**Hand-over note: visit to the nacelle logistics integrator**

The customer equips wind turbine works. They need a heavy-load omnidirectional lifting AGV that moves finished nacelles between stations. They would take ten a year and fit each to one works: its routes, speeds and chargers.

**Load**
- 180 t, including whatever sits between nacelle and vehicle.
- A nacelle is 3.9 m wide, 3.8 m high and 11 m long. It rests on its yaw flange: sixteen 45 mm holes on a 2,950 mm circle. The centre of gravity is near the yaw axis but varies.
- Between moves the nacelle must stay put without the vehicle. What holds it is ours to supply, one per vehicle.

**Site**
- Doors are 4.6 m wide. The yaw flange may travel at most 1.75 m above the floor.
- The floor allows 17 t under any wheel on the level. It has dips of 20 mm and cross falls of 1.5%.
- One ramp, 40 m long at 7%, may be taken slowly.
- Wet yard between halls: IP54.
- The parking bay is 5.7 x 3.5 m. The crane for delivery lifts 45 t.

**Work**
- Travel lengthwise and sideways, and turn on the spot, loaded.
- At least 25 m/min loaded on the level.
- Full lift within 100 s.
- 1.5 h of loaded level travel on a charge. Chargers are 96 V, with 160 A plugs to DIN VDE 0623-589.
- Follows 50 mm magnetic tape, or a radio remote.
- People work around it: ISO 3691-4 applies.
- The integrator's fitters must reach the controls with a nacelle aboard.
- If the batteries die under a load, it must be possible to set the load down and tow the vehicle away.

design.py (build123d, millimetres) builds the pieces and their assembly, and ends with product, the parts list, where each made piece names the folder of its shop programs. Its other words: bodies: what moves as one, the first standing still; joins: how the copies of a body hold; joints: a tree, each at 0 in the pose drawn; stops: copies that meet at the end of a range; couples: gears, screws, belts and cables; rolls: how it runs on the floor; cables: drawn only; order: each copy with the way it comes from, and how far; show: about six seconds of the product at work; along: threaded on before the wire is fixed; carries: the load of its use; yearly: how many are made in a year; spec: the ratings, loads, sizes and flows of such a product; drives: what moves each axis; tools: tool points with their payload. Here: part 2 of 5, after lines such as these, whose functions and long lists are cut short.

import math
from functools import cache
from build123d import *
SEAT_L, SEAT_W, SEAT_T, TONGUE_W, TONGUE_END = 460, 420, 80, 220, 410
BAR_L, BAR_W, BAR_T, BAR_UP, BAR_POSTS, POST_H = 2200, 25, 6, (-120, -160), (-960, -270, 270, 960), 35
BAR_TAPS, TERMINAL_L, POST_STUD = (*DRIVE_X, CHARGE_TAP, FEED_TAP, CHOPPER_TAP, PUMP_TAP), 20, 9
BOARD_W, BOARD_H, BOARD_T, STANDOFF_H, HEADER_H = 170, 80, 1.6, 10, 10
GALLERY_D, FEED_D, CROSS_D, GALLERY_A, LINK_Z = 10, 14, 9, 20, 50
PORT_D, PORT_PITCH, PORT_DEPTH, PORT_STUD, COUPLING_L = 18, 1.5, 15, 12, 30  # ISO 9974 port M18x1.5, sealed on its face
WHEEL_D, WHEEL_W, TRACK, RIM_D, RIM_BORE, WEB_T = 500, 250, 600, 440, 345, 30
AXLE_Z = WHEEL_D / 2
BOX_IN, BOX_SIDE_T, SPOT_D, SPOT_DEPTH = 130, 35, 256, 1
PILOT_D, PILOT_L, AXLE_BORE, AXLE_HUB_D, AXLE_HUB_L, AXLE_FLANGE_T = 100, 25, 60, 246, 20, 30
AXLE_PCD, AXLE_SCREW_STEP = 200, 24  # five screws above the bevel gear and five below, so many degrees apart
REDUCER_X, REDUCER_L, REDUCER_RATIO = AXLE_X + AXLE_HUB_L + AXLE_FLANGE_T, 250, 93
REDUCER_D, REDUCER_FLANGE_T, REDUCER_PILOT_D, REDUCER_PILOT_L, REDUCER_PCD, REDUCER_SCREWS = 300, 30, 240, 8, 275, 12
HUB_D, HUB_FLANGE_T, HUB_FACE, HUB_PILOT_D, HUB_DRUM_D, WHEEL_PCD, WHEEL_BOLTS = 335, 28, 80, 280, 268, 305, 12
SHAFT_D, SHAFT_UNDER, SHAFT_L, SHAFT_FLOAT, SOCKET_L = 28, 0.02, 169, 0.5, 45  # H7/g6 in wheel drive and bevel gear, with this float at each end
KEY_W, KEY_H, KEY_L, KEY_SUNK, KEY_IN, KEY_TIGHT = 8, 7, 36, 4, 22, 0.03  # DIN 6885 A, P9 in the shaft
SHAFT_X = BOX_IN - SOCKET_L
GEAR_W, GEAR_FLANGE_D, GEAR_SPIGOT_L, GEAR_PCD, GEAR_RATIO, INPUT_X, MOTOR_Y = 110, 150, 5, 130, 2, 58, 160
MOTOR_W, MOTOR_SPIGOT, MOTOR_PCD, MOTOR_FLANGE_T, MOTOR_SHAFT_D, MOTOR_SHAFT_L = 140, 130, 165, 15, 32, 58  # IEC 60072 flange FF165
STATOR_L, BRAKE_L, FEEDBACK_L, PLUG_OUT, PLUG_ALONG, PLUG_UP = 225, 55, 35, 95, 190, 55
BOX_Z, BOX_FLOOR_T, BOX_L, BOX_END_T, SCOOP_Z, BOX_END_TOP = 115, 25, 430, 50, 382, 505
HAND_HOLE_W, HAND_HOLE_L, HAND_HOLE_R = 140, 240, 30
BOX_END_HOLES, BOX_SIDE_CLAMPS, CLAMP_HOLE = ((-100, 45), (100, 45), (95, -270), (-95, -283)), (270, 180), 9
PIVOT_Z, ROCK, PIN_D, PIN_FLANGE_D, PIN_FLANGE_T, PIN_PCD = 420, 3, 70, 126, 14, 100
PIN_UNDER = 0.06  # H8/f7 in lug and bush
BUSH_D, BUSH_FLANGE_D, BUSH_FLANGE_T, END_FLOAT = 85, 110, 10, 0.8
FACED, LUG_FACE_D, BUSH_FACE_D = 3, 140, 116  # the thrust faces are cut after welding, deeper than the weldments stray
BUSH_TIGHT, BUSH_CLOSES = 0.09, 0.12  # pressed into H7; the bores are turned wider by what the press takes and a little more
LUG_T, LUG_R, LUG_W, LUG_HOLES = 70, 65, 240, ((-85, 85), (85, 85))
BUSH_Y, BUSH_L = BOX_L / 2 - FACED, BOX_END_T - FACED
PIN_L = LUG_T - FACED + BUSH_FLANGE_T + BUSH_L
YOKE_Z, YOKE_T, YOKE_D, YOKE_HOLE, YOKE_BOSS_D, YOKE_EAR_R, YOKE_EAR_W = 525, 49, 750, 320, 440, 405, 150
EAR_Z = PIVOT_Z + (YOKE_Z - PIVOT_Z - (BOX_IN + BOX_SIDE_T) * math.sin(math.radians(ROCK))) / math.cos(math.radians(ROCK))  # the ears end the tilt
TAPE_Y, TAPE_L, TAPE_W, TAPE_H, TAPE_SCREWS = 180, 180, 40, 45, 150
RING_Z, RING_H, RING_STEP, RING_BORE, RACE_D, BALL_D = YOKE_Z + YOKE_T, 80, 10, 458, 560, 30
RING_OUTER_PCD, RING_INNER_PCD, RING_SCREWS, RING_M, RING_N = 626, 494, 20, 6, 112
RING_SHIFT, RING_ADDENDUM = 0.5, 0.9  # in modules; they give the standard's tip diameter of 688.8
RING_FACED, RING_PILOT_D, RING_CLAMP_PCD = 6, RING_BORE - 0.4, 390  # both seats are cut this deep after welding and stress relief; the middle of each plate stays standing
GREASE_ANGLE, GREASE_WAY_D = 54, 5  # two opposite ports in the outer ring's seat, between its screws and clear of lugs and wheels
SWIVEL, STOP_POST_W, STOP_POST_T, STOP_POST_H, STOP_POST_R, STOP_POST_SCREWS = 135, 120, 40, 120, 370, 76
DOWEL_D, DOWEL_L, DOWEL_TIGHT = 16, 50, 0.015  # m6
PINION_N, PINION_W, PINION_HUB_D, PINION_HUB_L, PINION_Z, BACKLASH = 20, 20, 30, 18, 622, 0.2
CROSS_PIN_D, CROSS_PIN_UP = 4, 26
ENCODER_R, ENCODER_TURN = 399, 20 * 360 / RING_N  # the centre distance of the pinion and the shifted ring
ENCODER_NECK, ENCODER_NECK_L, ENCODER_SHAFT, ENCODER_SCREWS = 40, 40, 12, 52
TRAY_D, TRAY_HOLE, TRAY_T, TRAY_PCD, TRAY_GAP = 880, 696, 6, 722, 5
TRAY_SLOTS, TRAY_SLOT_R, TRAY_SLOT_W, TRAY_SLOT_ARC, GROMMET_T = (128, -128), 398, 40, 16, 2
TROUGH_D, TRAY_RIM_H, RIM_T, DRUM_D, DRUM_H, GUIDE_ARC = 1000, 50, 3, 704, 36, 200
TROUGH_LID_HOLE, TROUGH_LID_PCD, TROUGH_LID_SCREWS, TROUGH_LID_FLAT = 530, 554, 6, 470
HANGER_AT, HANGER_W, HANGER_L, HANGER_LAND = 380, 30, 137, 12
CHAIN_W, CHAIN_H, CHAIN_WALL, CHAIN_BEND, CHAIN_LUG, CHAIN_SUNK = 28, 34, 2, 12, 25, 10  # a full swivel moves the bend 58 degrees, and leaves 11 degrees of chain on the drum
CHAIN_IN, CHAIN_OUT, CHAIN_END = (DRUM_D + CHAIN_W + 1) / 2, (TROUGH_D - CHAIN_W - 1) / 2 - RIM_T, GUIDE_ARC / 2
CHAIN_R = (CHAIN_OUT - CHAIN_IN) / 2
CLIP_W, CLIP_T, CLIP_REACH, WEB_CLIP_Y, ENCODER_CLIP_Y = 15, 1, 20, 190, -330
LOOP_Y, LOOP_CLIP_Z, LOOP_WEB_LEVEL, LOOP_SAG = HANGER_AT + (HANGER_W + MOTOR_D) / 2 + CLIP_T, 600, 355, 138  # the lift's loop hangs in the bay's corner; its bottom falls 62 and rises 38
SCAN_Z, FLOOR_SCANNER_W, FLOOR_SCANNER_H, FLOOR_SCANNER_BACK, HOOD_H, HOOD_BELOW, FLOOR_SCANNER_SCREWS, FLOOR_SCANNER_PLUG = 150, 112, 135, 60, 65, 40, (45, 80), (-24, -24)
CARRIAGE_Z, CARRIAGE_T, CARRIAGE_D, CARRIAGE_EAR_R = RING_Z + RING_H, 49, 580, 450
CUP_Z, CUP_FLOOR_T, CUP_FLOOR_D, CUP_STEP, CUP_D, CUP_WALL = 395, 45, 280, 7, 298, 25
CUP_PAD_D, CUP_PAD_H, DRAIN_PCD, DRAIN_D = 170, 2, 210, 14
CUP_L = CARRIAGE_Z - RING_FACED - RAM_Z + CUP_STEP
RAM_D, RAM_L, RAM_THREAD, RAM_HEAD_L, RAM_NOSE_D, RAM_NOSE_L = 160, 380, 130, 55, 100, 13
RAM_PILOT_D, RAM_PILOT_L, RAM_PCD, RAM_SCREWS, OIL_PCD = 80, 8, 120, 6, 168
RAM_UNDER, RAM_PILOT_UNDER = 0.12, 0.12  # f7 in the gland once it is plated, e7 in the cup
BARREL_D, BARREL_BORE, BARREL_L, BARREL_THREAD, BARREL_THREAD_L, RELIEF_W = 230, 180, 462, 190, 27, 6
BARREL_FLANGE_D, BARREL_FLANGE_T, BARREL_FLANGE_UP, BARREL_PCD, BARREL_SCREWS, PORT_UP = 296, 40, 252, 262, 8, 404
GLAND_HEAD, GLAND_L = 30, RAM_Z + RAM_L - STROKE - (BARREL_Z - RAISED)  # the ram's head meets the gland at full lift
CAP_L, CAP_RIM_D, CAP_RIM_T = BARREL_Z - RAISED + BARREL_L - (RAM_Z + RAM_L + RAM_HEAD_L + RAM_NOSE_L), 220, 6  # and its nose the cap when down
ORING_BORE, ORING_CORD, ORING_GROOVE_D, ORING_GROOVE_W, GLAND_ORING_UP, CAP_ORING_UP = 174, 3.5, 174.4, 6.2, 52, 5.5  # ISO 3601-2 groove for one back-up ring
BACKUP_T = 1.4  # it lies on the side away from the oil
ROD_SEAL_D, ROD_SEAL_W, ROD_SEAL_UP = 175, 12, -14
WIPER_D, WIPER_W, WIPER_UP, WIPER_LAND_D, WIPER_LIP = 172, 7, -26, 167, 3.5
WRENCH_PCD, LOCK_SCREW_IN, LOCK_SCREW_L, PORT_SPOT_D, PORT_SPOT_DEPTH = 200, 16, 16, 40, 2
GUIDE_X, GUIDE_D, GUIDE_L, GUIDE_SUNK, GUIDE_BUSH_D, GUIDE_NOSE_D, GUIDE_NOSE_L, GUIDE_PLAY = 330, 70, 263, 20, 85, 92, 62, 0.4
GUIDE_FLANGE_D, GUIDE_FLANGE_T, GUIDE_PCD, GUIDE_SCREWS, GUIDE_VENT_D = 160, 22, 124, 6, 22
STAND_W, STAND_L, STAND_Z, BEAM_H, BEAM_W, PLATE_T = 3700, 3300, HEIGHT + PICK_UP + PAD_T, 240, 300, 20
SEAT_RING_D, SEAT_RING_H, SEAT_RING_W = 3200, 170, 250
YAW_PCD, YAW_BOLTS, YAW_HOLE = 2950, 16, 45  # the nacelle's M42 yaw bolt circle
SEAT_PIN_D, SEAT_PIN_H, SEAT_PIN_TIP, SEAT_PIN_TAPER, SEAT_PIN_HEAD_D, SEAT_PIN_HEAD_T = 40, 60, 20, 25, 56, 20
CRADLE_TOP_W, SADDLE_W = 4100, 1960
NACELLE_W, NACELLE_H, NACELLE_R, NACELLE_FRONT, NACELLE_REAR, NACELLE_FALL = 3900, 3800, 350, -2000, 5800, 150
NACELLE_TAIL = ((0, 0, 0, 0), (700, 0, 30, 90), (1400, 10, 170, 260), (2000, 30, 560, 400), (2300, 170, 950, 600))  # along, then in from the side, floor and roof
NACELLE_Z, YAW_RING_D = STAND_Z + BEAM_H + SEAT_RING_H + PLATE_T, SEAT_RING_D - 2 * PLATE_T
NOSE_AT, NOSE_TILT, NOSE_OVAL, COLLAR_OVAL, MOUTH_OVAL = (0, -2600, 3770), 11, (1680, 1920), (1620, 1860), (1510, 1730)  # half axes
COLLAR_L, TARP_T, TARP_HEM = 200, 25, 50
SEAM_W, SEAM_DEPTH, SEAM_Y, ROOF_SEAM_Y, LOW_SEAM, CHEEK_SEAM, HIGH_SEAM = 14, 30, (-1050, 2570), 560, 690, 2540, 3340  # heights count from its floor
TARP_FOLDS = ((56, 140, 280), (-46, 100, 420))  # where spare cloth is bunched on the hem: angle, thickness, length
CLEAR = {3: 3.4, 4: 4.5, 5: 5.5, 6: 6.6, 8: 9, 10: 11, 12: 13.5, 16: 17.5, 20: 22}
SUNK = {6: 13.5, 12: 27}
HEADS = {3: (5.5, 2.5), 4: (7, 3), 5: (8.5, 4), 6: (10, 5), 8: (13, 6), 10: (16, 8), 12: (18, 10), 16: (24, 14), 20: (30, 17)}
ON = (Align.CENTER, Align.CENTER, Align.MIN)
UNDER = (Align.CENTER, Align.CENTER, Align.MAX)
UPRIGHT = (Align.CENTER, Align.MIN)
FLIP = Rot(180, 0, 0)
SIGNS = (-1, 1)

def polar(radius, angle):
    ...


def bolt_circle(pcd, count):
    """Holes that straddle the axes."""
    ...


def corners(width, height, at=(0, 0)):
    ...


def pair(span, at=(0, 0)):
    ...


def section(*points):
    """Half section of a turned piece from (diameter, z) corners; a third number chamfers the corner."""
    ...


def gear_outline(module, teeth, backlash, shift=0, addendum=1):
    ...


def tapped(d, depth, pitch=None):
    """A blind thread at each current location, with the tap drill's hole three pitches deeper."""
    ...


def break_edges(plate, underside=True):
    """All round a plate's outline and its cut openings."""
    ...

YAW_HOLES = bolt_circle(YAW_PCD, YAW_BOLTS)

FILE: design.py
def make_seat_flange():
    """In the works four pins hold the nacelle; the other twelve holes take its yaw bolts for road and sea"""
    with BuildPart() as flange:
        with BuildSketch():
            Circle(SEAT_RING_D / 2 + PLATE_T)
            Circle(SEAT_RING_D / 2 + PLATE_T - SEAT_RING_W, mode=Mode.SUBTRACT)
            with Locations(*YAW_HOLES):
                Circle(YAW_HOLE / 2, mode=Mode.SUBTRACT)
        extrude(amount=PLATE_T)
        break_edges(flange)
    return flange.part


def make_seat_pin():
    """It enters a bolt hole of the yaw ring. A stop on the ramp asks 400 kN: 160 MPa of shear in two pins, with no friction counted"""
    shank, top = YAW_HOLE - 0.5, PLATE_T + SEAT_PIN_H
    with BuildPart() as pin:
        revolve(section((0, -SEAT_PIN_HEAD_T), (SEAT_PIN_HEAD_D, -SEAT_PIN_HEAD_T, 1), (SEAT_PIN_HEAD_D, 0, 0.5), (shank, 0), (shank, PLATE_T - 4), (SEAT_PIN_D, PLATE_T),
                        (SEAT_PIN_D, top - SEAT_PIN_TAPER), (SEAT_PIN_TIP, top), (0, top)), Axis.Z)
    return pin.part


def cradle(foot, top):
    height = SEAT_RING_H + PLATE_T
    with BuildPart() as plate:
        with BuildSketch():
            Polygon((-foot / 2, 0), (foot / 2, 0), (top / 2, height), (-top / 2, height), align=None)
        extrude(amount=PLATE_T)
        break_edges(plate)
    return plate.part


def make_front_saddle():
    return cradle(SADDLE_W, SADDLE_W)


def make_rear_cradle():
    return cradle(STAND_W, CRADLE_TOP_W)


# ---------------------------------------------------------------- Nacelle: the load

NOSE = Plane(NOSE_AT, x_dir=(1, 0, 0), z_dir=(0, -math.cos(math.radians(NOSE_TILT)), math.sin(math.radians(NOSE_TILT))))


def hoop(y, width, low, high, radius):
    """A rounded rectangle across the nacelle, in eight edges."""
    edges, plane = [], Plane.XZ.offset(-y)
    centres = [Vector(i * (width / 2 - radius), z) for i, z in ((1, high - radius), (-1, high - radius), (-1, low + radius), (1, low + radius))]
    for k, centre in enumerate(centres):
        arc = [centre + Vector(polar(radius, 90 * k + turn)) for turn in (0, 45, 90)]
        edges += [Edge.make_three_point_arc(*arc), Edge.make_line(arc[2], centres[(k + 1) % 4] + arc[2] - centre)]
    return plane * Face(Wire(edges))


def nose_hoop():
    turns = [90 * k + t for k in range(4) for t in (30, 60)] + [390]
    spot = lambda turn: [half * part for half, part in zip(NOSE_OVAL, polar(1, turn))]
    return NOSE * Face(Wire([Edge.make_three_point_arc(spot(a), spot((a + b) / 2), spot(b)) for a, b in zip(turns, turns[1:])]))


def make_nacelle_cover():
    low, high = NACELLE_Z, NACELLE_Z + NACELLE_H
    shrunk = lambda y, by: hoop(y, NACELLE_W - 2 * by, low + by, high - by, NACELLE_R)
    with BuildPart() as cover:
        shoulder = [shrunk(NACELLE_FRONT - 130, 75), shrunk(NACELLE_FRONT - 50, 18), shrunk(NACELLE_FRONT + 60, 0)]
        tail = [hoop(NACELLE_REAR + along, NACELLE_W - 2 * side, low + floor, high - NACELLE_FALL - roof, NACELLE_R) for along, side, floor, roof in NACELLE_TAIL]
        loft([nose_hoop(), *shoulder, *tail], ruled=True)
        for z, inner in ((CHEEK_SEAM, 1620), (HIGH_SEAM, 1360)):  # seams across the cheeks, from the collar outward
            with BuildSketch(Plane.XY.offset(low + z - SEAM_W / 2), mode=Mode.PRIVATE) as cheeks:
                with Locations(*pair(inner + NACELLE_W / 2, (0, NACELLE_FRONT))):
                    Rectangle(NACELLE_W / 2 - inner, 1000, align=(Align.CENTER, Align.MAX))
            for cheek in cheeks.sketch.faces():
                skin = (cheek & cover.part).face()
                extrude((skin - Pos(0, SEAM_DEPTH) * skin).faces(), SEAM_W, dir=(0, 0, 1), mode=Mode.SUBTRACT)
        for along, oval in ((0, COLLAR_OVAL), (COLLAR_L - TARP_HEM, MOUTH_OVAL)):
            with BuildSketch(NOSE.offset(along)):
                Ellipse(*oval)
        loft()
        with BuildSketch(NOSE.offset(COLLAR_L - TARP_HEM)):
            Ellipse(*MOUTH_OVAL)
        extrude(amount=TARP_HEM)
        with Locations((0, NACELLE_FRONT, high - 10)):
            Box(NACELLE_W, 1000, 600, align=(Align.CENTER, Align.MAX, Align.MIN), mode=Mode.SUBTRACT)
        extrude(hoop(NACELLE_FRONT + 100, NACELLE_W - 120, low + 60, high - NACELLE_FALL - 60, NACELLE_R), NACELLE_REAR - NACELLE_FRONT - 100, dir=(0, 1, 0), mode=Mode.SUBTRACT)
        with Locations((0, 0, low)):
            Cylinder(YAW_RING_D / 2, 400, mode=Mode.SUBTRACT)
        for side in SIGNS:
            with BuildSketch(Plane.YZ.offset(side * NACELLE_W / 2)):
                for y, start, end in ((SEAM_Y[0], 0, HIGH_SEAM), (SEAM_Y[1], 550, HIGH_SEAM), (ROOF_SEAM_Y, HIGH_SEAM, NACELLE_H)):  # panel seams
                    with Locations((y, low + start)):
                        Rectangle(SEAM_W, end - start, align=UPRIGHT)
                for z, start, end in ((LOW_SEAM, SEAM_Y[0], 4050), (HIGH_SEAM, NACELLE_FRONT + 60, SEAM_Y[1])):
                    with Locations(((start + end) / 2, low + z)):
                        Rectangle(end - start, SEAM_W)
                with Locations((2740, low + 735), (3110, low + 745)):
                    Circle(45)
            extrude(amount=SEAM_DEPTH, both=True, mode=Mode.SUBTRACT)
    return cover.part


def make_nacelle_machinery():
    """Yaw ring, bedplate and drive train, which put the nacelle's weight over the stand."""
    with BuildPart() as machinery:
        with Locations((0, 0, NACELLE_Z)):
            Cylinder(YAW_RING_D / 2, 500, align=ON)
        with Locations((0, -100, NACELLE_Z + 500)):
            Box(2400, 3400, 900, align=ON)
        with Locations(Pos(0, -100, NOSE_AT[2] - 200) * Rot(90, 0, 0)):
            Cylinder(1000, 3400)
        with Locations(*[Pos(*p, NACELLE_Z) * FLIP for p in YAW_HOLES]):
            Hole(YAW_HOLE / 2, 100)
    return machinery.part


def make_tarpaulin():
    with BuildPart() as tarp:
        with BuildSketch(NOSE.offset(COLLAR_L - TARP_HEM)):
            Ellipse(*[half + TARP_T for half in MOUTH_OVAL])
        extrude(amount=TARP_HEM + TARP_T)
        fillet(tarp.edges().sort_by(Axis(NOSE.origin, NOSE.z_dir))[-1], TARP_T)
        with BuildSketch(NOSE):
            Ellipse(*[half + 2 for half in MOUTH_OVAL])
        extrude(amount=COLLAR_L, mode=Mode.SUBTRACT)
        split(bisect_by=Plane.XY.offset(NACELLE_Z + NACELLE_H + TARP_T), keep=Keep.BOTTOM)
        for angle, thick, length in TARP_FOLDS:
            across, up = (half + TARP_T + thick / 2 - 15 for half in MOUTH_OVAL)
            with BuildSketch(Plane(NOSE.location * Pos(polar(across, angle)[0], polar(up, angle)[1], COLLAR_L - TARP_HEM / 2) * Rot(0, 0, angle))) as fold:
                Ellipse(thick / 2, length / 2)
                split(bisect_by=Plane.YZ)
            revolve(axis=Axis(fold.workplanes[0].origin, fold.workplanes[0].y_dir))
    return tarp.part


# ---------------------------------------------------------------- Drive box, axles and rocking pivot

GEAR_HOLES = bolt_circle(GEAR_PCD, 4)
AXLE_HOLES = [polar(AXLE_PCD / 2, i * 90 + k * AXLE_SCREW_STEP) for i in SIGNS for k in range(-2, 3)]


def make_box_side():
    """Origin on the axle. The scoop clears the cup, and the ears beside it end the tilt."""
    with BuildPart() as side:
        with BuildSketch():
            with Locations((0, BOX_Z - AXLE_Z)):
                Rectangle(BOX_L, EAR_Z - BOX_Z, align=UPRIGHT)
            with Locations((0, SCOOP_Z - AXLE_Z)):
                RectangleRounded(BOX_L - 2 * BOX_END_T, BOX_L, 30, align=UPRIGHT, mode=Mode.SUBTRACT)
        extrude(amount=BOX_SIDE_T)
        with Locations((0, 0, BOX_SIDE_T)):
            Hole(SPOT_D / 2, SPOT_DEPTH)
        with Locations((0, 0, BOX_SIDE_T - SPOT_DEPTH)):
            CounterSinkHole(PILOT_D / 2, PILOT_D / 2 + 1.5, counter_sink_angle=90)
        with Locations(*AXLE_HOLES):
            Hole(CLEAR[16] / 2)
        with Locations(*[(*p, BOX_SIDE_T - SPOT_DEPTH) for p in GEAR_HOLES]):
            CounterBoreHole(CLEAR[8] / 2, 15 / 2, 9)
        with Locations(*corners(*BOX_SIDE_CLAMPS)):
            Hole(CLAMP_HOLE / 2)
    return side.part


def make_box_end():
    """Origin on the rocking axis; the motor passes through the notch."""
    with BuildPart() as end:
        with BuildSketch():
            with Locations((0, BOX_Z - PIVOT_Z)):
                Rectangle(2 * BOX_IN, BOX_END_TOP - BOX_Z, align=UPRIGHT)
            with Locations((MOTOR_W / 2 + 5 - INPUT_X, AXLE_Z - PIVOT_Z)):
                RectangleRounded(2 * BOX_IN, MOTOR_W + 10, 10, align=(Align.MAX, Align.CENTER), mode=Mode.SUBTRACT)
        extrude(amount=BOX_END_T)
        with Locations((0, 0, BOX_END_T)):
            Hole(BUSH_FACE_D / 2, FACED)
        with Locations((0, 0, BUSH_L)):
            CounterSinkHole(BUSH_D / 2, BUSH_D / 2 + 1, counter_sink_angle=90)
        with Locations(*BOX_END_HOLES):
            Hole(CLAMP_HOLE / 2)
    return end.part


def make_box_floor():
    """The lower axle screws and their torque wrench go in through the hand hole, which also drains the box."""
    with BuildPart() as floor:
        with BuildSketch():
            Rectangle(2 * (BOX_IN + BOX_SIDE_T), BOX_L)
            RectangleRounded(HAND_HOLE_W, HAND_HOLE_L, HAND_HOLE_R, mode=Mode.SUBTRACT)
        extrude(amount=BOX_FLOOR_T)
        break_edges(floor)
        with Locations(*[Pos(*p) * FLIP for p in corners(TAPE_SCREWS, 2 * TAPE_Y)]):
            tapped(6, 14)
    return floor.part


def make_rocking_bush():
    bore, seat = PIN_D + BUSH_CLOSES, BUSH_D + BUSH_TIGHT
    with BuildPart() as bush:
        revolve(section((bore, -BUSH_L, 1), (seat, -BUSH_L, 1), (seat, 0), (BUSH_FLANGE_D, 0), (BUSH_FLANGE_D, BUSH_FLANGE_T, 0.5), (bore, BUSH_FLANGE_T, 1)), Axis.Z)
    return bush.part


def make_rocking_pin():
    """To change a wheel, both pins are drawn, the frame is jacked under its long webs until its edge is 520 up, and the box rolls out."""
    d = PIN_D - PIN_UNDER
    with BuildPart() as pin:
        revolve(section((0, -PIN_L), (d, -PIN_L, 2), (d, 0), (PIN_FLANGE_D, 0, 0.5), (PIN_FLANGE_D, PIN_FLANGE_T, 1), (0, PIN_FLANGE_T)), Axis.Z)
        with Locations(*bolt_circle(PIN_PCD, 4)):
            Hole(CLEAR[10] / 2)
        with Locations((0, 0, PIN_FLANGE_T)):
            Hole(10 / 2, 10)  # M10x1 for the grease nipple
            Hole(9 / 2, PIN_FLANGE_T + PIN_L - BOX_END_T / 2 + 4)
        with Locations(Pos(0, d / 2, BOX_END_T / 2 - PIN_L) * Rot(-90, 0, 0)):
            Hole(5 / 2, d / 2)
    return pin.part


def make_lug():
    height = YOKE_Z - PIVOT_Z
    lean = math.degrees(math.atan2(height, LUG_W / 2) - math.acos(LUG_R / math.hypot(height, LUG_W / 2)))
    with BuildPart() as lug:
        with BuildSketch():
            with BuildLine():
                right, left = polar(LUG_R, lean), polar(LUG_R, 180 - lean)
                Polyline(right, (LUG_W / 2, height), (-LUG_W / 2, height), left)
                ThreePointArc(left, (0, -LUG_R), right)
            make_face()
        extrude(amount=LUG_T)
        Hole(LUG_FACE_D / 2, FACED)
        with Locations(*LUG_HOLES):
            Hole(CLAMP_HOLE / 2)
        with Locations((0, 0, LUG_T)):
            CounterSinkHole(PIN_D / 2, PIN_D / 2 + 1.5, counter_sink_angle=90)
        with Locations(*[(*p, LUG_T) for p in bolt_circle(PIN_PCD, 4)]):
            Hole(10 / 2, 20)
            Hole(8.5 / 2)
    return lug.part


AXLE_FACE = AXLE_HUB_L + AXLE_FLANGE_T


def make_axle_flange():
    """It is screwed to the wheel drive on the bench, and then to the box from inside. A wheel with 20 t bends it by 27 kN m; the joint opens at 41."""
    pilot, recess = PILOT_D - 0.04, AXLE_FACE - REDUCER_PILOT_L - 1
    with BuildPart() as flange:
        revolve(section((AXLE_BORE, -PILOT_L, 1), (pilot, -PILOT_L, 1), (pilot, 0), (AXLE_HUB_D, 0, 1), (AXLE_HUB_D, AXLE_HUB_L, 2), (REDUCER_D, AXLE_HUB_L, 0.5), (REDUCER_D, AXLE_FACE, 0.5),
                        (REDUCER_PILOT_D, AXLE_FACE, 1), (REDUCER_PILOT_D, recess), (AXLE_BORE, recess, 1)), Axis.Z)
        with Locations(*AXLE_HOLES):
            Hole(16 / 2)
        with Locations(*bolt_circle(REDUCER_PCD, REDUCER_SCREWS)):
            Hole(CLEAR[16] / 2)
    return flange.part


KEY_SEATS = [Pos(KEY_SUNK - SHAFT_D / 2, 0, z) * Rot(0, -90, 0) for z in (KEY_IN, SHAFT_L - KEY_IN)]


def make_half_shaft():
    """It slides into bevel gear and wheel drive, and floats between the floors of their bores. At peak it carries 86 N m, which press each key with 73 MPa."""
    d = SHAFT_D - SHAFT_UNDER
    with BuildPart() as shaft:
        revolve(section((0, 0), (d, 0, 1), (d, SHAFT_L, 1), (0, SHAFT_L)), Axis.Z)
        with BuildSketch(*KEY_SEATS):
            SlotOverall(KEY_L, KEY_W - KEY_TIGHT)
        extrude(amount=KEY_H, mode=Mode.SUBTRACT)
    return shaft.part


# ---------------------------------------------------------------- Swivel

STOP_POST_HOLES = [(0, i * STOP_POST_SCREWS / 2) for i in SIGNS]
RING_CLAMPS = bolt_circle(RING_CLAMP_PCD, 4)
GREASE_PORTS = [polar(i * RING_OUTER_PCD / 2, GREASE_ANGLE) for i in SIGNS]


def make_top_plate():
    """The ear carries the stop post. The slewing ring is greased through the plate, from below."""
    with BuildPart() as plate:
        with BuildSketch():
            Circle(YOKE_D / 2)
            RectangleRounded(YOKE_EAR_R, YOKE_EAR_W, 20, align=(Align.MAX, Align.CENTER))
        extrude(amount=YOKE_T)
        Cylinder(YOKE_BOSS_D / 2, YOKE_T + RING_FACED, align=ON)
        Hole(YOKE_HOLE / 2)
        with Locations(*[Pos(*p) * FLIP for p in bolt_circle(RING_OUTER_PCD, RING_SCREWS)]):
            CounterBoreHole(CLEAR[16] / 2, 26 / 2, 17)
        with Locations(*[Pos(x - STOP_POST_R, y) * FLIP for x, y in STOP_POST_HOLES]):
            CounterBoreHole(CLEAR[20] / 2, 33 / 2, 21)
        with Locations((-STOP_POST_R, 0, YOKE_T)):
            Hole(DOWEL_D / 2, DOWEL_L / 2)
        with Locations(*[(*p, YOKE_T) for p in bolt_circle(TRAY_PCD, 4)]):
            tapped(6, 12)
        with Locations(*RING_CLAMPS):
            Hole(CLAMP_HOLE / 2)
        with Locations(*[Pos(*p) * FLIP for p in GREASE_PORTS]):
            Hole(10 / 2, 10)  # M10x1 for the grease nipple
            Hole(9 / 2)
    return plate.part


def make_stop_post():
    """The controller stops the swivel 5 degrees short of it. Both wheels at peak torque push it with 47 kN, 100 above its foot:
    that takes 60 of the 84 MPa with which its two M20 press the foot down, and shears the hardened dowel by 230 MPa."""
    with BuildPart() as post:
        Box(STOP_POST_T, STOP_POST_W, STOP_POST_H, align=ON)
        with Locations(*[Pos(*p) * FLIP for p in STOP_POST_HOLES]):
            tapped(20, 36)
        with Locations(FLIP):
            Hole(DOWEL_D / 2, DOWEL_L / 2 + 2)
    return post.part


CHAIN_HOLES = [polar(r, CHAIN_END - 2) for r in (CHAIN_IN + CHAIN_LUG, CHAIN_OUT - CHAIN_LUG)]
TRAY_TAPS, TROUGH_TAPS = ([(x, i * y) for i in SIGNS] for x, y in CHAIN_HOLES)
HANGER_SPOTS = corners(2 * HANGER_AT, 2 * HANGER_AT)
TROUGH_LID_Z = CARRIAGE_Z + CARRIAGE_T
SCANNER_HANGER_L = TROUGH_LID_Z - SCAN_Z - 30


def tray_slot(width):
    """On the x axis."""
    with BuildSketch() as slot:
        SlotArc(Edge.make_three_point_arc(*[polar(TRAY_SLOT_R, i * TRAY_SLOT_ARC / 2) for i in (-1, 0, 1)]), width)
    return slot.sketch


def make_cable_tray():
    """Carries the chains' inner runs; the cables drop to the motors through the two slots."""
    with BuildPart() as tray:
        with BuildSketch():
            Circle(TRAY_D / 2)
            Circle(TRAY_HOLE / 2, mode=Mode.SUBTRACT)
            with Locations((-STOP_POST_R, 0)):
                Rectangle(STOP_POST_T + 24, STOP_POST_W + 12, mode=Mode.SUBTRACT)
            for middle in TRAY_SLOTS:
                add(tray_slot(TRAY_SLOT_W), rotation=middle, mode=Mode.SUBTRACT)
        extrude(amount=TRAY_T)
        with Locations(*[(*p, TRAY_T) for p in bolt_circle(TRAY_PCD, 4)]):
            CounterSinkHole(CLEAR[6] / 2, SUNK[6] / 2, counter_sink_angle=90)
        with Locations(*TRAY_TAPS):
            Hole(6 / 2)
    return tray.part


def make_trough_floor():
    """Carries the chains' outer runs; the hangers are welded into its four notches."""
    with BuildPart() as floor:
        with BuildSketch():
            Circle(TROUGH_D / 2)
            RectangleRounded(2 * (HANGER_AT + HANGER_LAND) + HANGER_W, 2 * HANGER_AT + HANGER_W - 8, 4)
            Circle(TRAY_D / 2 + TRAY_GAP, mode=Mode.SUBTRACT)
            with Locations(*HANGER_SPOTS):
                Rectangle(HANGER_W + 0.4, HANGER_W, mode=Mode.SUBTRACT)
        extrude(amount=TRAY_T)
        with Locations(*TROUGH_TAPS):
            Hole(6 / 2)
    return floor.part


def chain_guide(d, height):
    """A rolled strip, corner-welded on the side away from the chains, and dressed flush."""
    with BuildPart() as guide:
        with BuildSketch(Plane.YZ):
            with Locations((d / 2, 0)):
                Rectangle(RIM_T, height, align=(Align.MAX, Align.MIN))
        revolve(axis=-Axis.Z, revolution_arc=GUIDE_ARC)
    return guide.part


def make_tray_rim():
    return chain_guide(TROUGH_D, TRAY_RIM_H)


def make_tray_drum():
    return chain_guide(DRUM_D, DRUM_H)


def hanger(length, holes=()):
    """z = 0 under the trough's lid; the lift loop's clip goes on its -y face."""
    with BuildPart() as bar:
        Box(HANGER_W, HANGER_W, length, align=UNDER)
        tapped(10, 22)
        with Locations(Plane.XZ.offset(HANGER_W / 2)):
            with Locations((0, LOOP_CLIP_Z - TROUGH_LID_Z)):
                tapped(6, 14)
            for z in holes:
                with Locations((0, z)):
                    Hole(CLEAR[6] / 2)
    return bar.part


SCANNER_HANGER_HOLES = [SCAN_Z + up - TROUGH_LID_Z for up in FLOOR_SCANNER_SCREWS]


def make_trough_hanger():
    return hanger(HANGER_L)


def make_scanner_hanger():
    return hanger(SCANNER_HANGER_L, SCANNER_HANGER_HOLES)

def make_trough_lid():
    """It lies on the carriage, covers chains and ring teeth, and carries the trough; the flat passes the cables on the long web."""
    with BuildPart() as cover:
        with BuildSketch():
            Circle(TROUGH_D / 2)
            RectangleRounded(2 * (HANGER_AT + HANGER_LAND) + HANGER_W, 2 * (HANGER_AT + HANGER_LAND) + HANGER_W, 20)
            split(bisect_by=Plane.YZ.offset(-TROUGH_LID_FLAT))
            Circle(TROUGH_LID_HOLE / 2, mode=Mode.SUBTRACT)
            for d, spots in ((GUIDE_FLANGE_D + 10, [(GUIDE_X, 0)]), (110, [ENCODER_AT]), (CLEAR[10], HANGER_SPOTS), (CLEAR[8], bolt_circle(TROUGH_LID_PCD, TROUGH_LID_SCREWS))):
                with Locations(*spots):
                    Circle(d / 2, mode=Mode.SUBTRACT)
        extrude(amount=TRAY_T)
        with Locations((0, ENCODER_CLIP_Y)):
            Hole(6 / 2)
    return cover.part


def make_encoder_pinion():
    with BuildPart() as pinion:
        extrude(gear_outline(RING_M, PINION_N, BACKLASH), PINION_W, dir=(0, 0, 1))
        Cylinder(PINION_HUB_D / 2, PINION_W + PINION_HUB_L, align=ON)
        Hole(ENCODER_SHAFT / 2)
        with Locations(Pos(0, 0, CROSS_PIN_UP) * Rot(90, 0, 0)):
            Hole(CROSS_PIN_D / 2)
    return pinion.part


# ---------------------------------------------------------------- Lift

ENCODER_SEAT = Rot(0, 0, ENCODER_TURN) * Pos(0, -ENCODER_R)
ENCODER_AT = polar(ENCODER_R, ENCODER_TURN - 90)
ENCODER_HOLES = [tuple((ENCODER_SEAT * Pos(*p)).position)[:2] for p in corners(ENCODER_SCREWS, ENCODER_SCREWS)[::3]]
GUIDE_HOLES = [(GUIDE_X + x, y) for x, y in bolt_circle(GUIDE_PCD, GUIDE_SCREWS)]


def make_carriage_plate():
    """The ear carries the guide rod and the angle encoder, and its two edges stop the swivel."""
    with BuildPart() as plate:
        with BuildSketch():
            Circle(CARRIAGE_EAR_R)
            with Locations(Pos(STOP_POST_W / math.sqrt(2), 0) * Rot(0, 0, 180 + SWIVEL)):
                Rectangle(CARRIAGE_EAR_R, CARRIAGE_EAR_R, align=Align.MIN, mode=Mode.INTERSECT)
            Circle(CARRIAGE_D / 2)
        extrude(amount=CARRIAGE_T)
        Cylinder(RING_PILOT_D / 2, RING_FACED, align=UNDER)
        Hole(CUP_D / 2 - CUP_WALL)
        with Locations(*RING_CLAMPS):
            Hole(CLAMP_HOLE / 2)
        with Locations(*bolt_circle(RING_INNER_PCD, RING_SCREWS)):
            Hole(CLEAR[16] / 2)
        with Locations((GUIDE_X, 0, CARRIAGE_T)):
            CounterBoreHole(GUIDE_VENT_D / 2, GUIDE_FLANGE_D / 2, GUIDE_SUNK)
        with Locations(*GUIDE_HOLES):
            Hole(16 / 2)
        with Locations(ENCODER_AT):
            Hole(ENCODER_NECK / 2)
        with Locations(*[(*p, CARRIAGE_T) for p in ENCODER_HOLES]):
            tapped(6, 14)
        with Locations(*[(*p, CARRIAGE_T) for p in bolt_circle(TROUGH_LID_PCD, TROUGH_LID_SCREWS)]):
            tapped(8, 16)
    return plate.part


def make_cup_wall():
    with BuildPart() as wall:
        Cylinder(CUP_D / 2, CUP_L, align=ON)
        Hole(CUP_D / 2 - CUP_WALL)
    return wall.part


def cup_floor_section(top, pilot):
    spigot, step, rim, recess = CUP_D - 2 * CUP_WALL - 1.5, CUP_FLOOR_T - CUP_STEP, CUP_FLOOR_T - CUP_PAD_H, CUP_FLOOR_T - RAM_PILOT_L - 1
    return section((20, 0), (CUP_FLOOR_D, 0, 2), (CUP_FLOOR_D, step), (spigot, step), (spigot, rim, 1), (CUP_PAD_D, rim), (CUP_PAD_D, top), (pilot, top), (pilot, recess), (20, recess))


def make_cup_floor():
    """The ram's pad and pilot are cut after welding, from the same zero as the guide rod's seat. The drains lie outside the ram."""
    with BuildPart() as floor:
        revolve(cup_floor_section(CUP_FLOOR_T, RAM_PILOT_D), Axis.Z)
        with Locations(*[Pos(*p) * FLIP for p in bolt_circle(RAM_PCD, RAM_SCREWS)]):
            CounterBoreHole(CLEAR[20] / 2, 33 / 2, 21)
        with Locations(*bolt_circle(DRAIN_PCD, RAM_SCREWS)):
            Hole(DRAIN_D / 2)
    return floor.part


RAM_TOP = RAM_L + RAM_HEAD_L + RAM_NOSE_L


def make_ram():
    d, pilot = RAM_D - RAM_UNDER, RAM_PILOT_D - RAM_PILOT_UNDER
    with BuildPart() as ram:
        revolve(section((0, -RAM_PILOT_L), (pilot, -RAM_PILOT_L, 1), (pilot, 0), (d - 4, 0), (d, 6), (d, RAM_L, 1), (RAM_THREAD - 3, RAM_L), (RAM_THREAD - 3, RAM_L + RELIEF_W), (RAM_THREAD, RAM_L + RELIEF_W),
                        (RAM_THREAD, RAM_L + RAM_HEAD_L, 1.5), (RAM_NOSE_D, RAM_L + RAM_HEAD_L), (RAM_NOSE_D, RAM_TOP, 2), (0, RAM_TOP)), Axis.Z)
        with Locations(*[Pos(*p) * FLIP for p in bolt_circle(RAM_PCD, RAM_SCREWS)]):
            tapped(20, 36)
    return ram.part


OUTWARD = Rot(0, -90, 0)
HEAD_LOCK = Pos(-RAM_THREAD / 2, 0, RAM_HEAD_L / 2) * OUTWARD  # where set screws bear on the threads of ram, gland and cap
BARREL_LOCKS = [Pos(-BARREL_THREAD / 2, 0, z) * OUTWARD for z in (LOCK_SCREW_IN, BARREL_L - LOCK_SCREW_IN)]
BARREL_PORT = Pos(PORT_SPOT_DEPTH - BARREL_D / 2, 0, PORT_UP) * OUTWARD


def make_ram_head():
    """Upper guide and end stop of the ram, on M130x2; oil passes through its four holes."""
    d = BARREL_BORE - 0.1
    with BuildPart() as head:
        revolve(section((RAM_THREAD, 0, 1.5), (d, 0, 1), (d, RAM_HEAD_L, 1), (RAM_THREAD, RAM_HEAD_L, 1.5)), Axis.Z)
        with Locations(*bolt_circle(OIL_PCD, 4)):
            Hole(6 / 2)
        with Locations(HEAD_LOCK * Pos(0, 0, (BARREL_BORE - RAM_THREAD) / 2)):
            Hole(8 / 2, BARREL_BORE / 4)
    return head.part


def make_barrel():
    """M190x3 at both ends, each with a relief and a lead-in for the O-ring."""
    mouth = [(BARREL_THREAD, 0, 2), (BARREL_THREAD, BARREL_THREAD_L), (BARREL_THREAD + 1, BARREL_THREAD_L), (BARREL_THREAD + 1, BARREL_THREAD_L + RELIEF_W),
             (BARREL_BORE + 3, BARREL_THREAD_L + RELIEF_W), (BARREL_BORE, BARREL_THREAD_L + RELIEF_W + 4)]
    top, spigot = BARREL_FLANGE_UP + BARREL_FLANGE_T, BARREL_D - 0.3
    with BuildPart() as barrel:
        revolve(section(*mouth[::-1], (BARREL_D, 0, 1), (BARREL_D, BARREL_FLANGE_UP), (BARREL_FLANGE_D, BARREL_FLANGE_UP, 1), (BARREL_FLANGE_D, top, 1), (spigot, top), (spigot, BARREL_L, 3),
                        *[(p[0], BARREL_L - p[1], *p[2:]) for p in mouth]), Axis.Z)
        with Locations(*[(*p, top) for p in bolt_circle(BARREL_PCD, BARREL_SCREWS)]):
            Hole(16 / 2, BARREL_FLANGE_T)
        with Locations(BARREL_PORT):
            Cylinder(PORT_SPOT_D / 2, PORT_SPOT_DEPTH, align=ON, mode=Mode.SUBTRACT)
            tapped(PORT_D, PORT_DEPTH, PORT_PITCH)
            Hole(GALLERY_D / 2, BARREL_D / 4)
        with Locations(*BARREL_LOCKS):
            Hole(8 / 2, BARREL_D / 4)
    return barrel.part


def groove(d, floor, z, width):
    """Corners of a groove, going up."""
    return [(d, z), (floor, z), (floor, z + width), (d, z + width)]


def make_gland():
    """Lower guide of the ram, with O-ring, rod seal and wiper; its shoulder is at z = 0."""
    pilot = BARREL_BORE - 0.05
    with BuildPart() as gland:
        revolve(section((WIPER_LAND_D, -GLAND_HEAD, 1), (BARREL_D, -GLAND_HEAD, 2), (BARREL_D, 0), (BARREL_THREAD - 4.5, 0), (BARREL_THREAD - 4.5, RELIEF_W), (BARREL_THREAD, RELIEF_W), (BARREL_THREAD, BARREL_THREAD_L + 1, 2),
                        (pilot, BARREL_THREAD_L + 1), *groove(pilot, ORING_GROOVE_D, GLAND_ORING_UP, ORING_GROOVE_W), (pilot, GLAND_L, 1.5), (RAM_D, GLAND_L, 1),
                        *groove(RAM_D, ROD_SEAL_D, ROD_SEAL_UP, ROD_SEAL_W + 1)[::-1], *groove(RAM_D, WIPER_D, WIPER_UP, WIPER_W)[:0:-1], (WIPER_LAND_D, WIPER_UP)), Axis.Z)
        with Locations(*[Pos(*p, -GLAND_HEAD) * FLIP for p in pair(WRENCH_PCD)]):
            Hole(12 / 2, 12)
    return gland.part


def make_barrel_cap():
    pilot = BARREL_BORE - 0.05
    with BuildPart() as cap:
        revolve(section((0, -CAP_L), (pilot, -CAP_L, 1.5), *groove(pilot, ORING_GROOVE_D, CAP_ORING_UP - CAP_L, ORING_GROOVE_W), (pilot, -BARREL_THREAD_L - 1), (BARREL_THREAD, -BARREL_THREAD_L - 1, 2),
                        (BARREL_THREAD, -RELIEF_W), (BARREL_THREAD - 4.5, -RELIEF_W), (BARREL_THREAD - 4.5, 0), (CAP_RIM_D, 0), (CAP_RIM_D, CAP_RIM_T, 1), (0, CAP_RIM_T)), Axis.Z)
        with Locations(*[(*p, CAP_RIM_T) for p in pair(RAM_PCD)]):
            Hole(12 / 2, 12)
    return cap.part


def make_guide_rod():
    """Keeps the carriage from turning. In the swivel stop, at peak torque and full lift, it takes 11.5 kN m: 340 MPa in the rod, 37 kN in a screw, and the flange stays shut."""
    d, flange = GUIDE_D - 0.05, GUIDE_FLANGE_D - 0.1
    with BuildPart() as rod:
        revolve(section((0, 0), (flange, 0, 1), (flange, GUIDE_FLANGE_T, 1), (d, GUIDE_FLANGE_T, 2), (d, GUIDE_L, 3), (0, GUIDE_L)), Axis.Z)
        with Locations(*bolt_circle(GUIDE_PCD, GUIDE_SCREWS)):
            Hole(CLEAR[16] / 2)
    return rod.part


def make_guide_bush():
    bore, seat = GUIDE_D + GUIDE_PLAY + BUSH_CLOSES, GUIDE_BUSH_D + BUSH_TIGHT  # loose on the rod, so that only the ram locates the unit
    with BuildPart() as bush:
        revolve(section((bore, -GUIDE_NOSE_L, 2), (GUIDE_NOSE_D, -GUIDE_NOSE_L, 1), (GUIDE_NOSE_D, 0), (seat, 0), (seat, SEAT_T - 2, 1), (bore, SEAT_T - 2, 1)), Axis.Z)
    return bush.part


# ---------------------------------------------------------------- Bought: fasteners

@cache
def make_cap_screw(d, length):
    head, socket = HEADS[d]
    with BuildPart() as screw:
        revolve(section((0, -length), (d, -length, min(0.6, d / 10)), (d, 0), (head, 0), (head, d, d / 10), (0, d)), Axis.Z)
        with BuildSketch(Plane.XY.offset(d)):
            RegularPolygon(socket / 2, 6, major_radius=False)
        extrude(amount=-0.55 * d, mode=Mode.SUBTRACT)
    return screw.part


def make_sunk_screw(d, length):
    """ISO 10642."""
    with BuildPart() as screw:
        revolve(section((0, -length), (d, -length, 0.6), (d, -0.62 * d), (2.24 * d, 0), (0, 0)), Axis.Z)
        with BuildSketch():
            RegularPolygon(d / 3, 6, major_radius=False)
        extrude(amount=-0.375 * d, mode=Mode.SUBTRACT)
    return screw.part


def make_spring_pin():
    """ISO 8752."""
    with BuildPart() as pin:
        Cylinder(CROSS_PIN_D / 2, PINION_HUB_D)
        chamfer(pin.edges().filter_by(GeomType.CIRCLE), 0.4)
        Hole(CROSS_PIN_D / 2 - 0.8)
        Box(0.5, CROSS_PIN_D, PINION_HUB_D, align=(Align.CENTER, Align.MIN, Align.CENTER), mode=Mode.SUBTRACT)
    return pin.part


@cache
def make_set_screw(d, length):
    """ISO 4026."""
    with BuildPart() as screw:
        Cylinder(d / 2, length, align=UNDER)
        with BuildSketch():
            RegularPolygon(d / 4, 6, major_radius=False)
        extrude(amount=-0.4 * length, mode=Mode.SUBTRACT)
    return screw.part


def hexagon(across, height):
    with BuildSketch() as outline:
        RegularPolygon(across / 2, 6, major_radius=False)
    extrude(outline.sketch, height)


def make_nut():
    """ISO 4032 M8."""
    with BuildPart() as nut:
        hexagon(13, 6.8)
        Hole(8 / 2)
    return nut.part


def make_grease_nipple():
    with BuildPart() as nipple:
        revolve(section((0, -5.5), (10, -5.5), (10, 3), (4.5, 5), (4.5, 7), (6.5, 8), (4, 10.5), (0, 10.5)), Axis.Z)
        hexagon(11, 3)
    return nipple.part


def make_dowel():
    """ISO 8734."""
    with BuildPart() as dowel:
        Cylinder((DOWEL_D + DOWEL_TIGHT) / 2, DOWEL_L)
        chamfer(dowel.edges().filter_by(GeomType.CIRCLE), 1)
    return dowel.part


def make_key():
    """DIN 6885 A."""
    with BuildPart() as key:
        with BuildSketch():
            SlotOverall(KEY_L, KEY_W)
        extrude(amount=KEY_H)
    return key.part


def make_standoff():
    with BuildPart() as standoff:
        hexagon(7, STANDOFF_H)
        Cylinder(4 / 2, 6, align=UNDER)
        with Locations((0, 0, STANDOFF_H)):
            Hole(4 / 2, 8)
    return standoff.part


def make_bar_post():
    """Busbar insulator with an M8 stud and an M8 insert."""
    with BuildPart() as post:
        revolve(section((0, -POST_STUD), (8, -POST_STUD), (8, 0), (32, 0), (32, 8), (24, 14), (24, POST_H - 14), (32, POST_H - 8), (32, POST_H), (8, POST_H), (8, POST_H - 14), (0, POST_H - 14)), Axis.Z)
    return post.part


# ---------------------------------------------------------------- Bought: running gear

def make_wheel_centre():
    half, seat = WHEEL_W / 2, REDUCER_X + HUB_FACE - TRACK / 2
    with BuildPart() as centre:
        revolve(section((RIM_BORE, -half, 3), (RIM_D, -half), (RIM_D, half), (RIM_BORE, half, 3), (RIM_BORE, seat + WEB_T, 4), (HUB_PILOT_D, seat + WEB_T), (HUB_PILOT_D, seat, 1), (RIM_BORE, seat, 4)), Axis.Z)
        with Locations(*bolt_circle(WHEEL_PCD, WHEEL_BOLTS)):
            Hole(CLEAR[16] / 2)
    return centre.part


def make_wheel_tread():
    half = WHEEL_W / 2
    with BuildPart() as tread:
        revolve(section((RIM_D, -half), (WHEEL_D, -half, 8), (WHEEL_D, half, 8), (RIM_D, half)), Axis.Z)
    return tread.part


JOURNAL_D, COLLAR_D, COLLAR_Z, SOCKET_D, SUN_D, SUN_Z, RUNNING = 190, 220, (110, 130), 45, 60, (190, 220), 0.1
SOCKET_FLOOR = SHAFT_X + 2 * SHAFT_FLOAT + SHAFT_L - REDUCER_X


def keyed_socket(start):
    """A gear's bore for the half shaft, with its DIN 6885 keyway."""
    with BuildSketch(Plane.XY.offset(start)) as bore:
        Circle(SHAFT_D / 2)
        Rectangle(SHAFT_D / 2 + KEY_H - KEY_SUNK + 0.3, KEY_W + 0.02, align=(Align.MAX, Align.CENTER))
    extrude(bore.sketch, SOCKET_L, mode=Mode.SUBTRACT)


def make_reducer_case():
    """Fixed flange and spindle of the wheel drive; z = 0 on the axle flange."""
    bore, pilot = SOCKET_D + RUNNING, REDUCER_PILOT_D - 0.08
    with BuildPart() as case:
        revolve(section((bore, -REDUCER_PILOT_L), (pilot, -REDUCER_PILOT_L, 1), (pilot, 0), (REDUCER_D, 0, 1), (REDUCER_D, REDUCER_FLANGE_T, 1), (JOURNAL_D, REDUCER_FLANGE_T),
                        (JOURNAL_D, COLLAR_Z[0]), *[(COLLAR_D, z) for z in COLLAR_Z], (bore, COLLAR_Z[1])), Axis.Z)
        with Locations(*bolt_circle(REDUCER_PCD, REDUCER_SCREWS)):
            Hole(16 / 2)
    return case.part


def make_reducer_output():
    """The turning hub: wheel flange, pilot, gear drum, and the cover with its two oil plugs."""
    inner, back, shoulder, cover = REDUCER_FLANGE_T + RUNNING, HUB_FACE - HUB_FLANGE_T, HUB_FACE + WEB_T, REDUCER_L - 12
    pilot, low, high = HUB_PILOT_D - 0.08, COLLAR_Z[0] - RUNNING, COLLAR_Z[1] + RUNNING
    with BuildPart() as hub:
        revolve(section((JOURNAL_D + RUNNING, inner), (HUB_PILOT_D, inner), (HUB_PILOT_D, back), (HUB_D, back, 2), (HUB_D, HUB_FACE, 1), (pilot, HUB_FACE), (pilot, shoulder, 2), (HUB_DRUM_D, shoulder),
                        (HUB_DRUM_D, cover, 3), (COLLAR_D, cover), (COLLAR_D, REDUCER_L, 5), (0, REDUCER_L), (0, SUN_Z[1] + RUNNING), (SUN_D + 2, SUN_Z[1] + RUNNING), (SUN_D + 2, high),
                        (COLLAR_D + 2, high), (COLLAR_D + 2, low), (JOURNAL_D + RUNNING, low)), Axis.Z)
        with Locations(*bolt_circle(WHEEL_PCD, WHEEL_BOLTS)):
            Hole(16 / 2)
        with BuildSketch(Plane.XY.offset(REDUCER_L)):
            with PolarLocations(80, 2, angular_range=180):
                RegularPolygon(10 / 2, 6, major_radius=False)
        extrude(amount=-6, mode=Mode.SUBTRACT)
    return hub.part


def make_reducer_input():
    with BuildPart() as sun:
        revolve(section((0, SOCKET_FLOOR - SOCKET_L), (SOCKET_D, SOCKET_FLOOR - SOCKET_L), (SOCKET_D, SUN_Z[0]), *[(SUN_D, z) for z in SUN_Z], (0, SUN_Z[1])), Axis.Z)
        keyed_socket(SOCKET_FLOOR - SOCKET_L)
    return sun.part


CROWN_D, CROWN_Z, INPUT_D, INPUT_Y, COUPLING_D, COUPLING_Y, GEAR_FLANGE_T, SHAFT_FLAT = 88, (23, 35), 44, 26, 60, 95, 17, 13
ALONG_INPUT = Pos(0, 0, INPUT_X) * Rot(0, 90, 0)


def bevel_output_section(play=0):
    return section((0, CROWN_Z[0] - play), (CROWN_D + play, CROWN_Z[0] - play), (CROWN_D + play, CROWN_Z[1] + play), (SOCKET_D + play, CROWN_Z[1] + play), (SOCKET_D + play, BOX_IN), (0, BOX_IN))


def make_bevel_gear_case():
    """z runs along the axle from the unit's middle, x toward the motor."""
    with BuildPart() as case:
        with Locations((0, 0, INPUT_X)):
            Box(GEAR_W, GEAR_W, GEAR_W)
        chamfer(case.edges().filter_by(Axis.Z), 4)
        revolve(section((0, BOX_IN - GEAR_FLANGE_T), (GEAR_FLANGE_D, BOX_IN - GEAR_FLANGE_T), (GEAR_FLANGE_D, BOX_IN), (PILOT_D - 0.06, BOX_IN), (PILOT_D - 0.06, BOX_IN + GEAR_SPIGOT_L, 1),
                        (COUPLING_D, BOX_IN + GEAR_SPIGOT_L), (COUPLING_D, BOX_IN), (0, BOX_IN)), Axis.Z)
        with Locations(ALONG_INPUT * Pos(0, 0, MOTOR_Y)):
            Cylinder(GEAR_W / 2 - 6, MOTOR_Y - GEAR_W / 2, align=UNDER)
            Box(MOTOR_W, MOTOR_W, GEAR_FLANGE_T, align=UNDER)
            Hole(MOTOR_SPIGOT / 2, 4)
            Hole((COUPLING_D + RUNNING) / 2, MOTOR_Y - COUPLING_Y + RUNNING)
            Hole(INPUT_D / 2 + 1.5, MOTOR_Y - INPUT_Y + 1)
            with Locations(*bolt_circle(MOTOR_PCD, 4)):
                Hole(10 / 2, GEAR_FLANGE_T)
        revolve(bevel_output_section(RUNNING), Axis.Z, mode=Mode.SUBTRACT)
        with Locations(*[(*p, BOX_IN) for p in GEAR_HOLES]):
            Hole(8 / 2, GEAR_FLANGE_T + 1)
    return case.part


def make_bevel_gear_output():
    with BuildPart() as output:
        revolve(bevel_output_section(), Axis.Z)
        keyed_socket(SHAFT_X)
    return output.part


def flatted(d, flat):
    with BuildSketch() as outline:
        Circle(d / 2)
        with Locations((0, -flat)):
            Rectangle(d, d, align=(Align.CENTER, Align.MAX), mode=Mode.SUBTRACT)
    return outline.sketch


def make_bevel_gear_input():
    """z = 0 on the motor's flange."""
    with BuildPart() as pinion:
        revolve(section((0, INPUT_Y - MOTOR_Y), (INPUT_D, INPUT_Y - MOTOR_Y), (INPUT_D, COUPLING_Y - MOTOR_Y), (COUPLING_D, COUPLING_Y - MOTOR_Y), (COUPLING_D, -5), (0, -5)), Axis.Z)
        extrude(flatted(MOTOR_SHAFT_D + 0.04, SHAFT_FLAT + 0.02), -MOTOR_SHAFT_L, mode=Mode.SUBTRACT)
    return pinion.part


ROTOR_D, ROTOR_Z, ROTOR_L = 80, 40, 160


def make_motor_case():
    """Stator, brake and encoder, one behind the other, and the hybrid plug."""
    with BuildPart() as case:
        with BuildSketch():
            RectangleRounded(MOTOR_W, MOTOR_W, 12)
        extrude(amount=MOTOR_FLANGE_T)
        Cylinder(MOTOR_SPIGOT / 2 - 0.02, 3, align=UNDER)
        with BuildSketch():
            RegularPolygon(MOTOR_W / 2 - 4, 8, major_radius=False, rotation=22.5)
        extrude(amount=STATOR_L)
        with Locations((0, 0, STATOR_L)):
            Cylinder(126 / 2, BRAKE_L, align=ON)
            Cylinder(100 / 2, BRAKE_L + FEEDBACK_L, align=ON)
        with Locations((PLUG_OUT - 10, 0, PLUG_ALONG)):
            Box(60, 40, 40)
        with Locations(Pos(PLUG_OUT, 0, PLUG_ALONG) * Rot(-90, 0, 0)):
            Cylinder(36 / 2, PLUG_UP, align=ON)
        with Locations(*bolt_circle(MOTOR_PCD, 4)):
            Hole(CLEAR[10] / 2)
        with Locations((0, 0, STATOR_L + BRAKE_L)):
            Hole(MOTOR_SHAFT_D / 2 + 0.05, STATOR_L + BRAKE_L + 3)
        with Locations((0, 0, ROTOR_Z - 0.1)):
            Cylinder(ROTOR_D / 2 + 1, ROTOR_L + 0.2, align=ON, mode=Mode.SUBTRACT)
    return case.part


def make_motor_rotor():
    with BuildPart() as rotor:
        Cylinder(MOTOR_SHAFT_D / 2, STATOR_L + BRAKE_L - 2, align=ON)
        with Locations((0, 0, ROTOR_Z)):
            Cylinder(ROTOR_D / 2, ROTOR_L, align=ON)
        extrude(flatted(MOTOR_SHAFT_D, SHAFT_FLAT), -MOTOR_SHAFT_L)
    return rotor.part


def raceway(d):
    with BuildSketch(Plane.XZ) as balls:
        with Locations((RACE_D / 2, RING_H / 2)):
            Circle(d / 2)
    return balls.sketch


def make_slewing_outer():
    with BuildPart() as ring:
        extrude(gear_outline(RING_M, RING_N, BACKLASH, RING_SHIFT, RING_ADDENDUM), RING_H - RING_STEP, dir=(0, 0, 1))
        Hole(RACE_D / 2 + 1)
        revolve(raceway(BALL_D + 0.1), Axis.Z, mode=Mode.SUBTRACT)
        with Locations(*[Pos(*p) * FLIP for p in bolt_circle(RING_OUTER_PCD, RING_SCREWS)]):
            Hole(16 / 2, 35)
        with Locations(*[Pos(*p) * FLIP for p in GREASE_PORTS]):
            Hole(9 / 2, RING_H / 2 + GREASE_WAY_D)
        with Locations(Pos(0, 0, RING_H / 2) * Rot(0, 0, GREASE_ANGLE) * OUTWARD):
            Cylinder(GREASE_WAY_D / 2, RING_OUTER_PCD, mode=Mode.SUBTRACT)
    return ring.part


def make_slewing_inner():
    """With the row of balls, drawn as one ring."""
    with BuildPart() as ring:
        revolve(section((RING_BORE, RING_STEP, 2), (RACE_D - 2, RING_STEP), (RACE_D - 2, RING_H), (RING_BORE, RING_H, 2)), Axis.Z)
        revolve(raceway(BALL_D), Axis.Z)
        with Locations(*[(*p, RING_H) for p in bolt_circle(RING_INNER_PCD, RING_SCREWS)]):
            Hole(16 / 2, 35)
    return ring.part


ENCODER_H, ENCODER_REACH = 62, CARRIAGE_Z + CARRIAGE_T - PINION_Z


def make_encoder_case():
    with BuildPart() as case:
        with BuildSketch():
            RectangleRounded(66, 66, 6)
        extrude(amount=6)
        Cylinder(58 / 2, ENCODER_H, align=ON)
        Cylinder(ENCODER_NECK / 2 - 0.03, ENCODER_NECK_L, align=UNDER)
        with Locations(Pos(0, 0, ENCODER_H - 16) * Rot(0, -90, 0)):
            Cylinder(14 / 2, 50, align=ON)  # M12 plug
        with Locations(*corners(ENCODER_SCREWS, ENCODER_SCREWS)[::3]):
            Hole(CLEAR[6] / 2)
        Hole(ENCODER_SHAFT / 2 + 0.03, ENCODER_NECK_L)
    return case.part


def make_encoder_shaft():
    with BuildPart() as shaft:
        Cylinder(ENCODER_SHAFT / 2 - 0.02, ENCODER_REACH, align=UNDER)
        with Locations(Pos(0, 0, CROSS_PIN_UP - ENCODER_REACH) * Rot(90, 0, 0)):
            Hole(CROSS_PIN_D / 2)
    return shaft.part


def make_tape_sensor():
    with BuildPart() as sensor:
        Box(TAPE_L, TAPE_W, 8, align=UNDER)
        Box(TAPE_SCREWS - 24, TAPE_W, TAPE_H, align=UNDER)
        with Locations(*pair(TAPE_SCREWS)):
            Hole(CLEAR[6] / 2)
    return sensor.part


def make_floor_scanner():
    """Origin in its scan plane, on the hanger's face; it looks toward -y."""
    top = FLOOR_SCANNER_H - HOOD_BELOW
    with BuildPart() as scanner:
        with Locations((0, -FLOOR_SCANNER_BACK, HOOD_H - HOOD_BELOW)):
            Cone(FLOOR_SCANNER_W / 2 - 16, FLOOR_SCANNER_W / 2 - 6, HOOD_H, align=UNDER)
            Cylinder(FLOOR_SCANNER_W / 2, FLOOR_SCANNER_H - HOOD_H, align=ON)
            Box(FLOOR_SCANNER_W, FLOOR_SCANNER_BACK, FLOOR_SCANNER_H - HOOD_H, align=(Align.CENTER, Align.MIN, Align.MIN))
        chamfer(scanner.edges().filter_by(Axis.Z).group_by(Axis.Y)[-1], 15)
        with Locations((*FLOOR_SCANNER_PLUG, top)):
            Cylinder(14 / 2, 30, align=ON)  # M12 plug
        with Locations(Plane.XZ), Locations(*[(0, up) for up in FLOOR_SCANNER_SCREWS]):
            Cylinder(6 / 2, 12, align=ON, mode=Mode.SUBTRACT)
    return scanner.part


def energy_chain(mode):
    """A closed chain with a lug at each end. Its links are left out, and it is parted over the gap between tray and floor, as each run goes with what it lies on"""
    with BuildPart() as chain:
        with BuildLine():
            outer = CenterArc((0, 0), CHAIN_OUT, CHAIN_END, CHAIN_BEND - CHAIN_END)
            JernArc(outer @ 1, outer % 1, CHAIN_R, -180)
            CenterArc((0, 0), CHAIN_IN, CHAIN_BEND, CHAIN_END - CHAIN_BEND)
        with BuildSketch(Plane(outer @ 0, x_dir=(0, 0, 1), z_dir=outer % 0)):
            Rectangle(CHAIN_H, CHAIN_W)
            Rectangle(CHAIN_H - 2 * CHAIN_WALL, CHAIN_W - 2 * CHAIN_WALL, mode=Mode.SUBTRACT)
        sweep()
        with Locations(*CHAIN_HOLES):
            Cylinder(CHAIN_LUG - CHAIN_W / 2 + 1, CHAIN_H)
            with Locations(Pos(0, 0, CHAIN_H / 2), FLIP * Pos(0, 0, CHAIN_H / 2)):
                CounterBoreHole(CLEAR[6] / 2, 11 / 2, CHAIN_SUNK)
        Cylinder((TRAY_D + TRAY_GAP) / 2, 2 * CHAIN_H, mode=mode)
    return chain.part


def make_chain_inner_run():
    return energy_chain(Mode.INTERSECT)


def make_chain_outer_run():
    return energy_chain(Mode.SUBTRACT)


def make_slot_grommet():
    with BuildPart() as grommet:
        extrude(Plane.XY.offset(-1) * tray_slot(TRAY_SLOT_W + 2 * GROMMET_T), TRAY_T + 2, dir=(0, 0, 1))
        extrude(tray_slot(TRAY_SLOT_W + 4 * GROMMET_T) - tray_slot(TRAY_SLOT_W), TRAY_T, dir=(0, 0, 1), mode=Mode.SUBTRACT)
        extrude(tray_slot(TRAY_SLOT_W - 2 * GROMMET_T), 2 * TRAY_T, both=True, mode=Mode.SUBTRACT)
    return grommet.part


@cache
def make_cable_clip(d):
    """DIN 3016 P-clip; the origin is under its screw."""
    with BuildPart() as clip:
        with BuildSketch(Plane.XZ):
            with Locations((-CLIP_REACH, 0)):
                Rectangle(CLIP_REACH + CLIP_W / 2, 2 * CLIP_T, align=Align.MIN)
            with Locations((-CLIP_REACH, d / 2 + CLIP_T)):
                Circle(d / 2 + CLIP_T)
                Circle(d / 2, mode=Mode.SUBTRACT)
        extrude(amount=CLIP_W / 2, both=True)
        Hole(CLEAR[6] / 2)
    return clip.part


# ---------------------------------------------------------------- Bought: hydraulics

def make_o_ring(bore=ORING_BORE, cord=ORING_CORD):
    with BuildPart() as ring:
        Torus((bore + cord) / 2, cord / 2)
    return ring.part


def make_backup_ring():
    """It shuts the gap behind an O-ring of the barrel."""
    with BuildPart() as ring:
        Cylinder(BARREL_BORE / 2, BACKUP_T, align=ON)
        Hole(ORING_GROOVE_D / 2)
    return ring.part


def make_rod_seal():
    inside, middle = RAM_D - 1, (RAM_D + ROD_SEAL_D) / 2
    with BuildPart() as seal:
        revolve(section((RAM_D + 0.4, 0), (ROD_SEAL_D - 0.4, 0), (ROD_SEAL_D + 1, ROD_SEAL_W - 1), (middle + 4, ROD_SEAL_W), (middle, ROD_SEAL_W / 2), (middle - 4, ROD_SEAL_W), (inside, ROD_SEAL_W - 1)), Axis.Z)
    return seal.part


def make_wiper():
    with BuildPart() as wiper:
        revolve(section((RAM_D - 0.8, -WIPER_LIP), (RAM_D + 2, -WIPER_LIP), (WIPER_LAND_D - 1, 0), (WIPER_D + 0.3, 0), (WIPER_D + 0.3, WIPER_W), (RAM_D + 2, WIPER_W), (RAM_D + 2, 1)), Axis.Z)
    return wiper.part
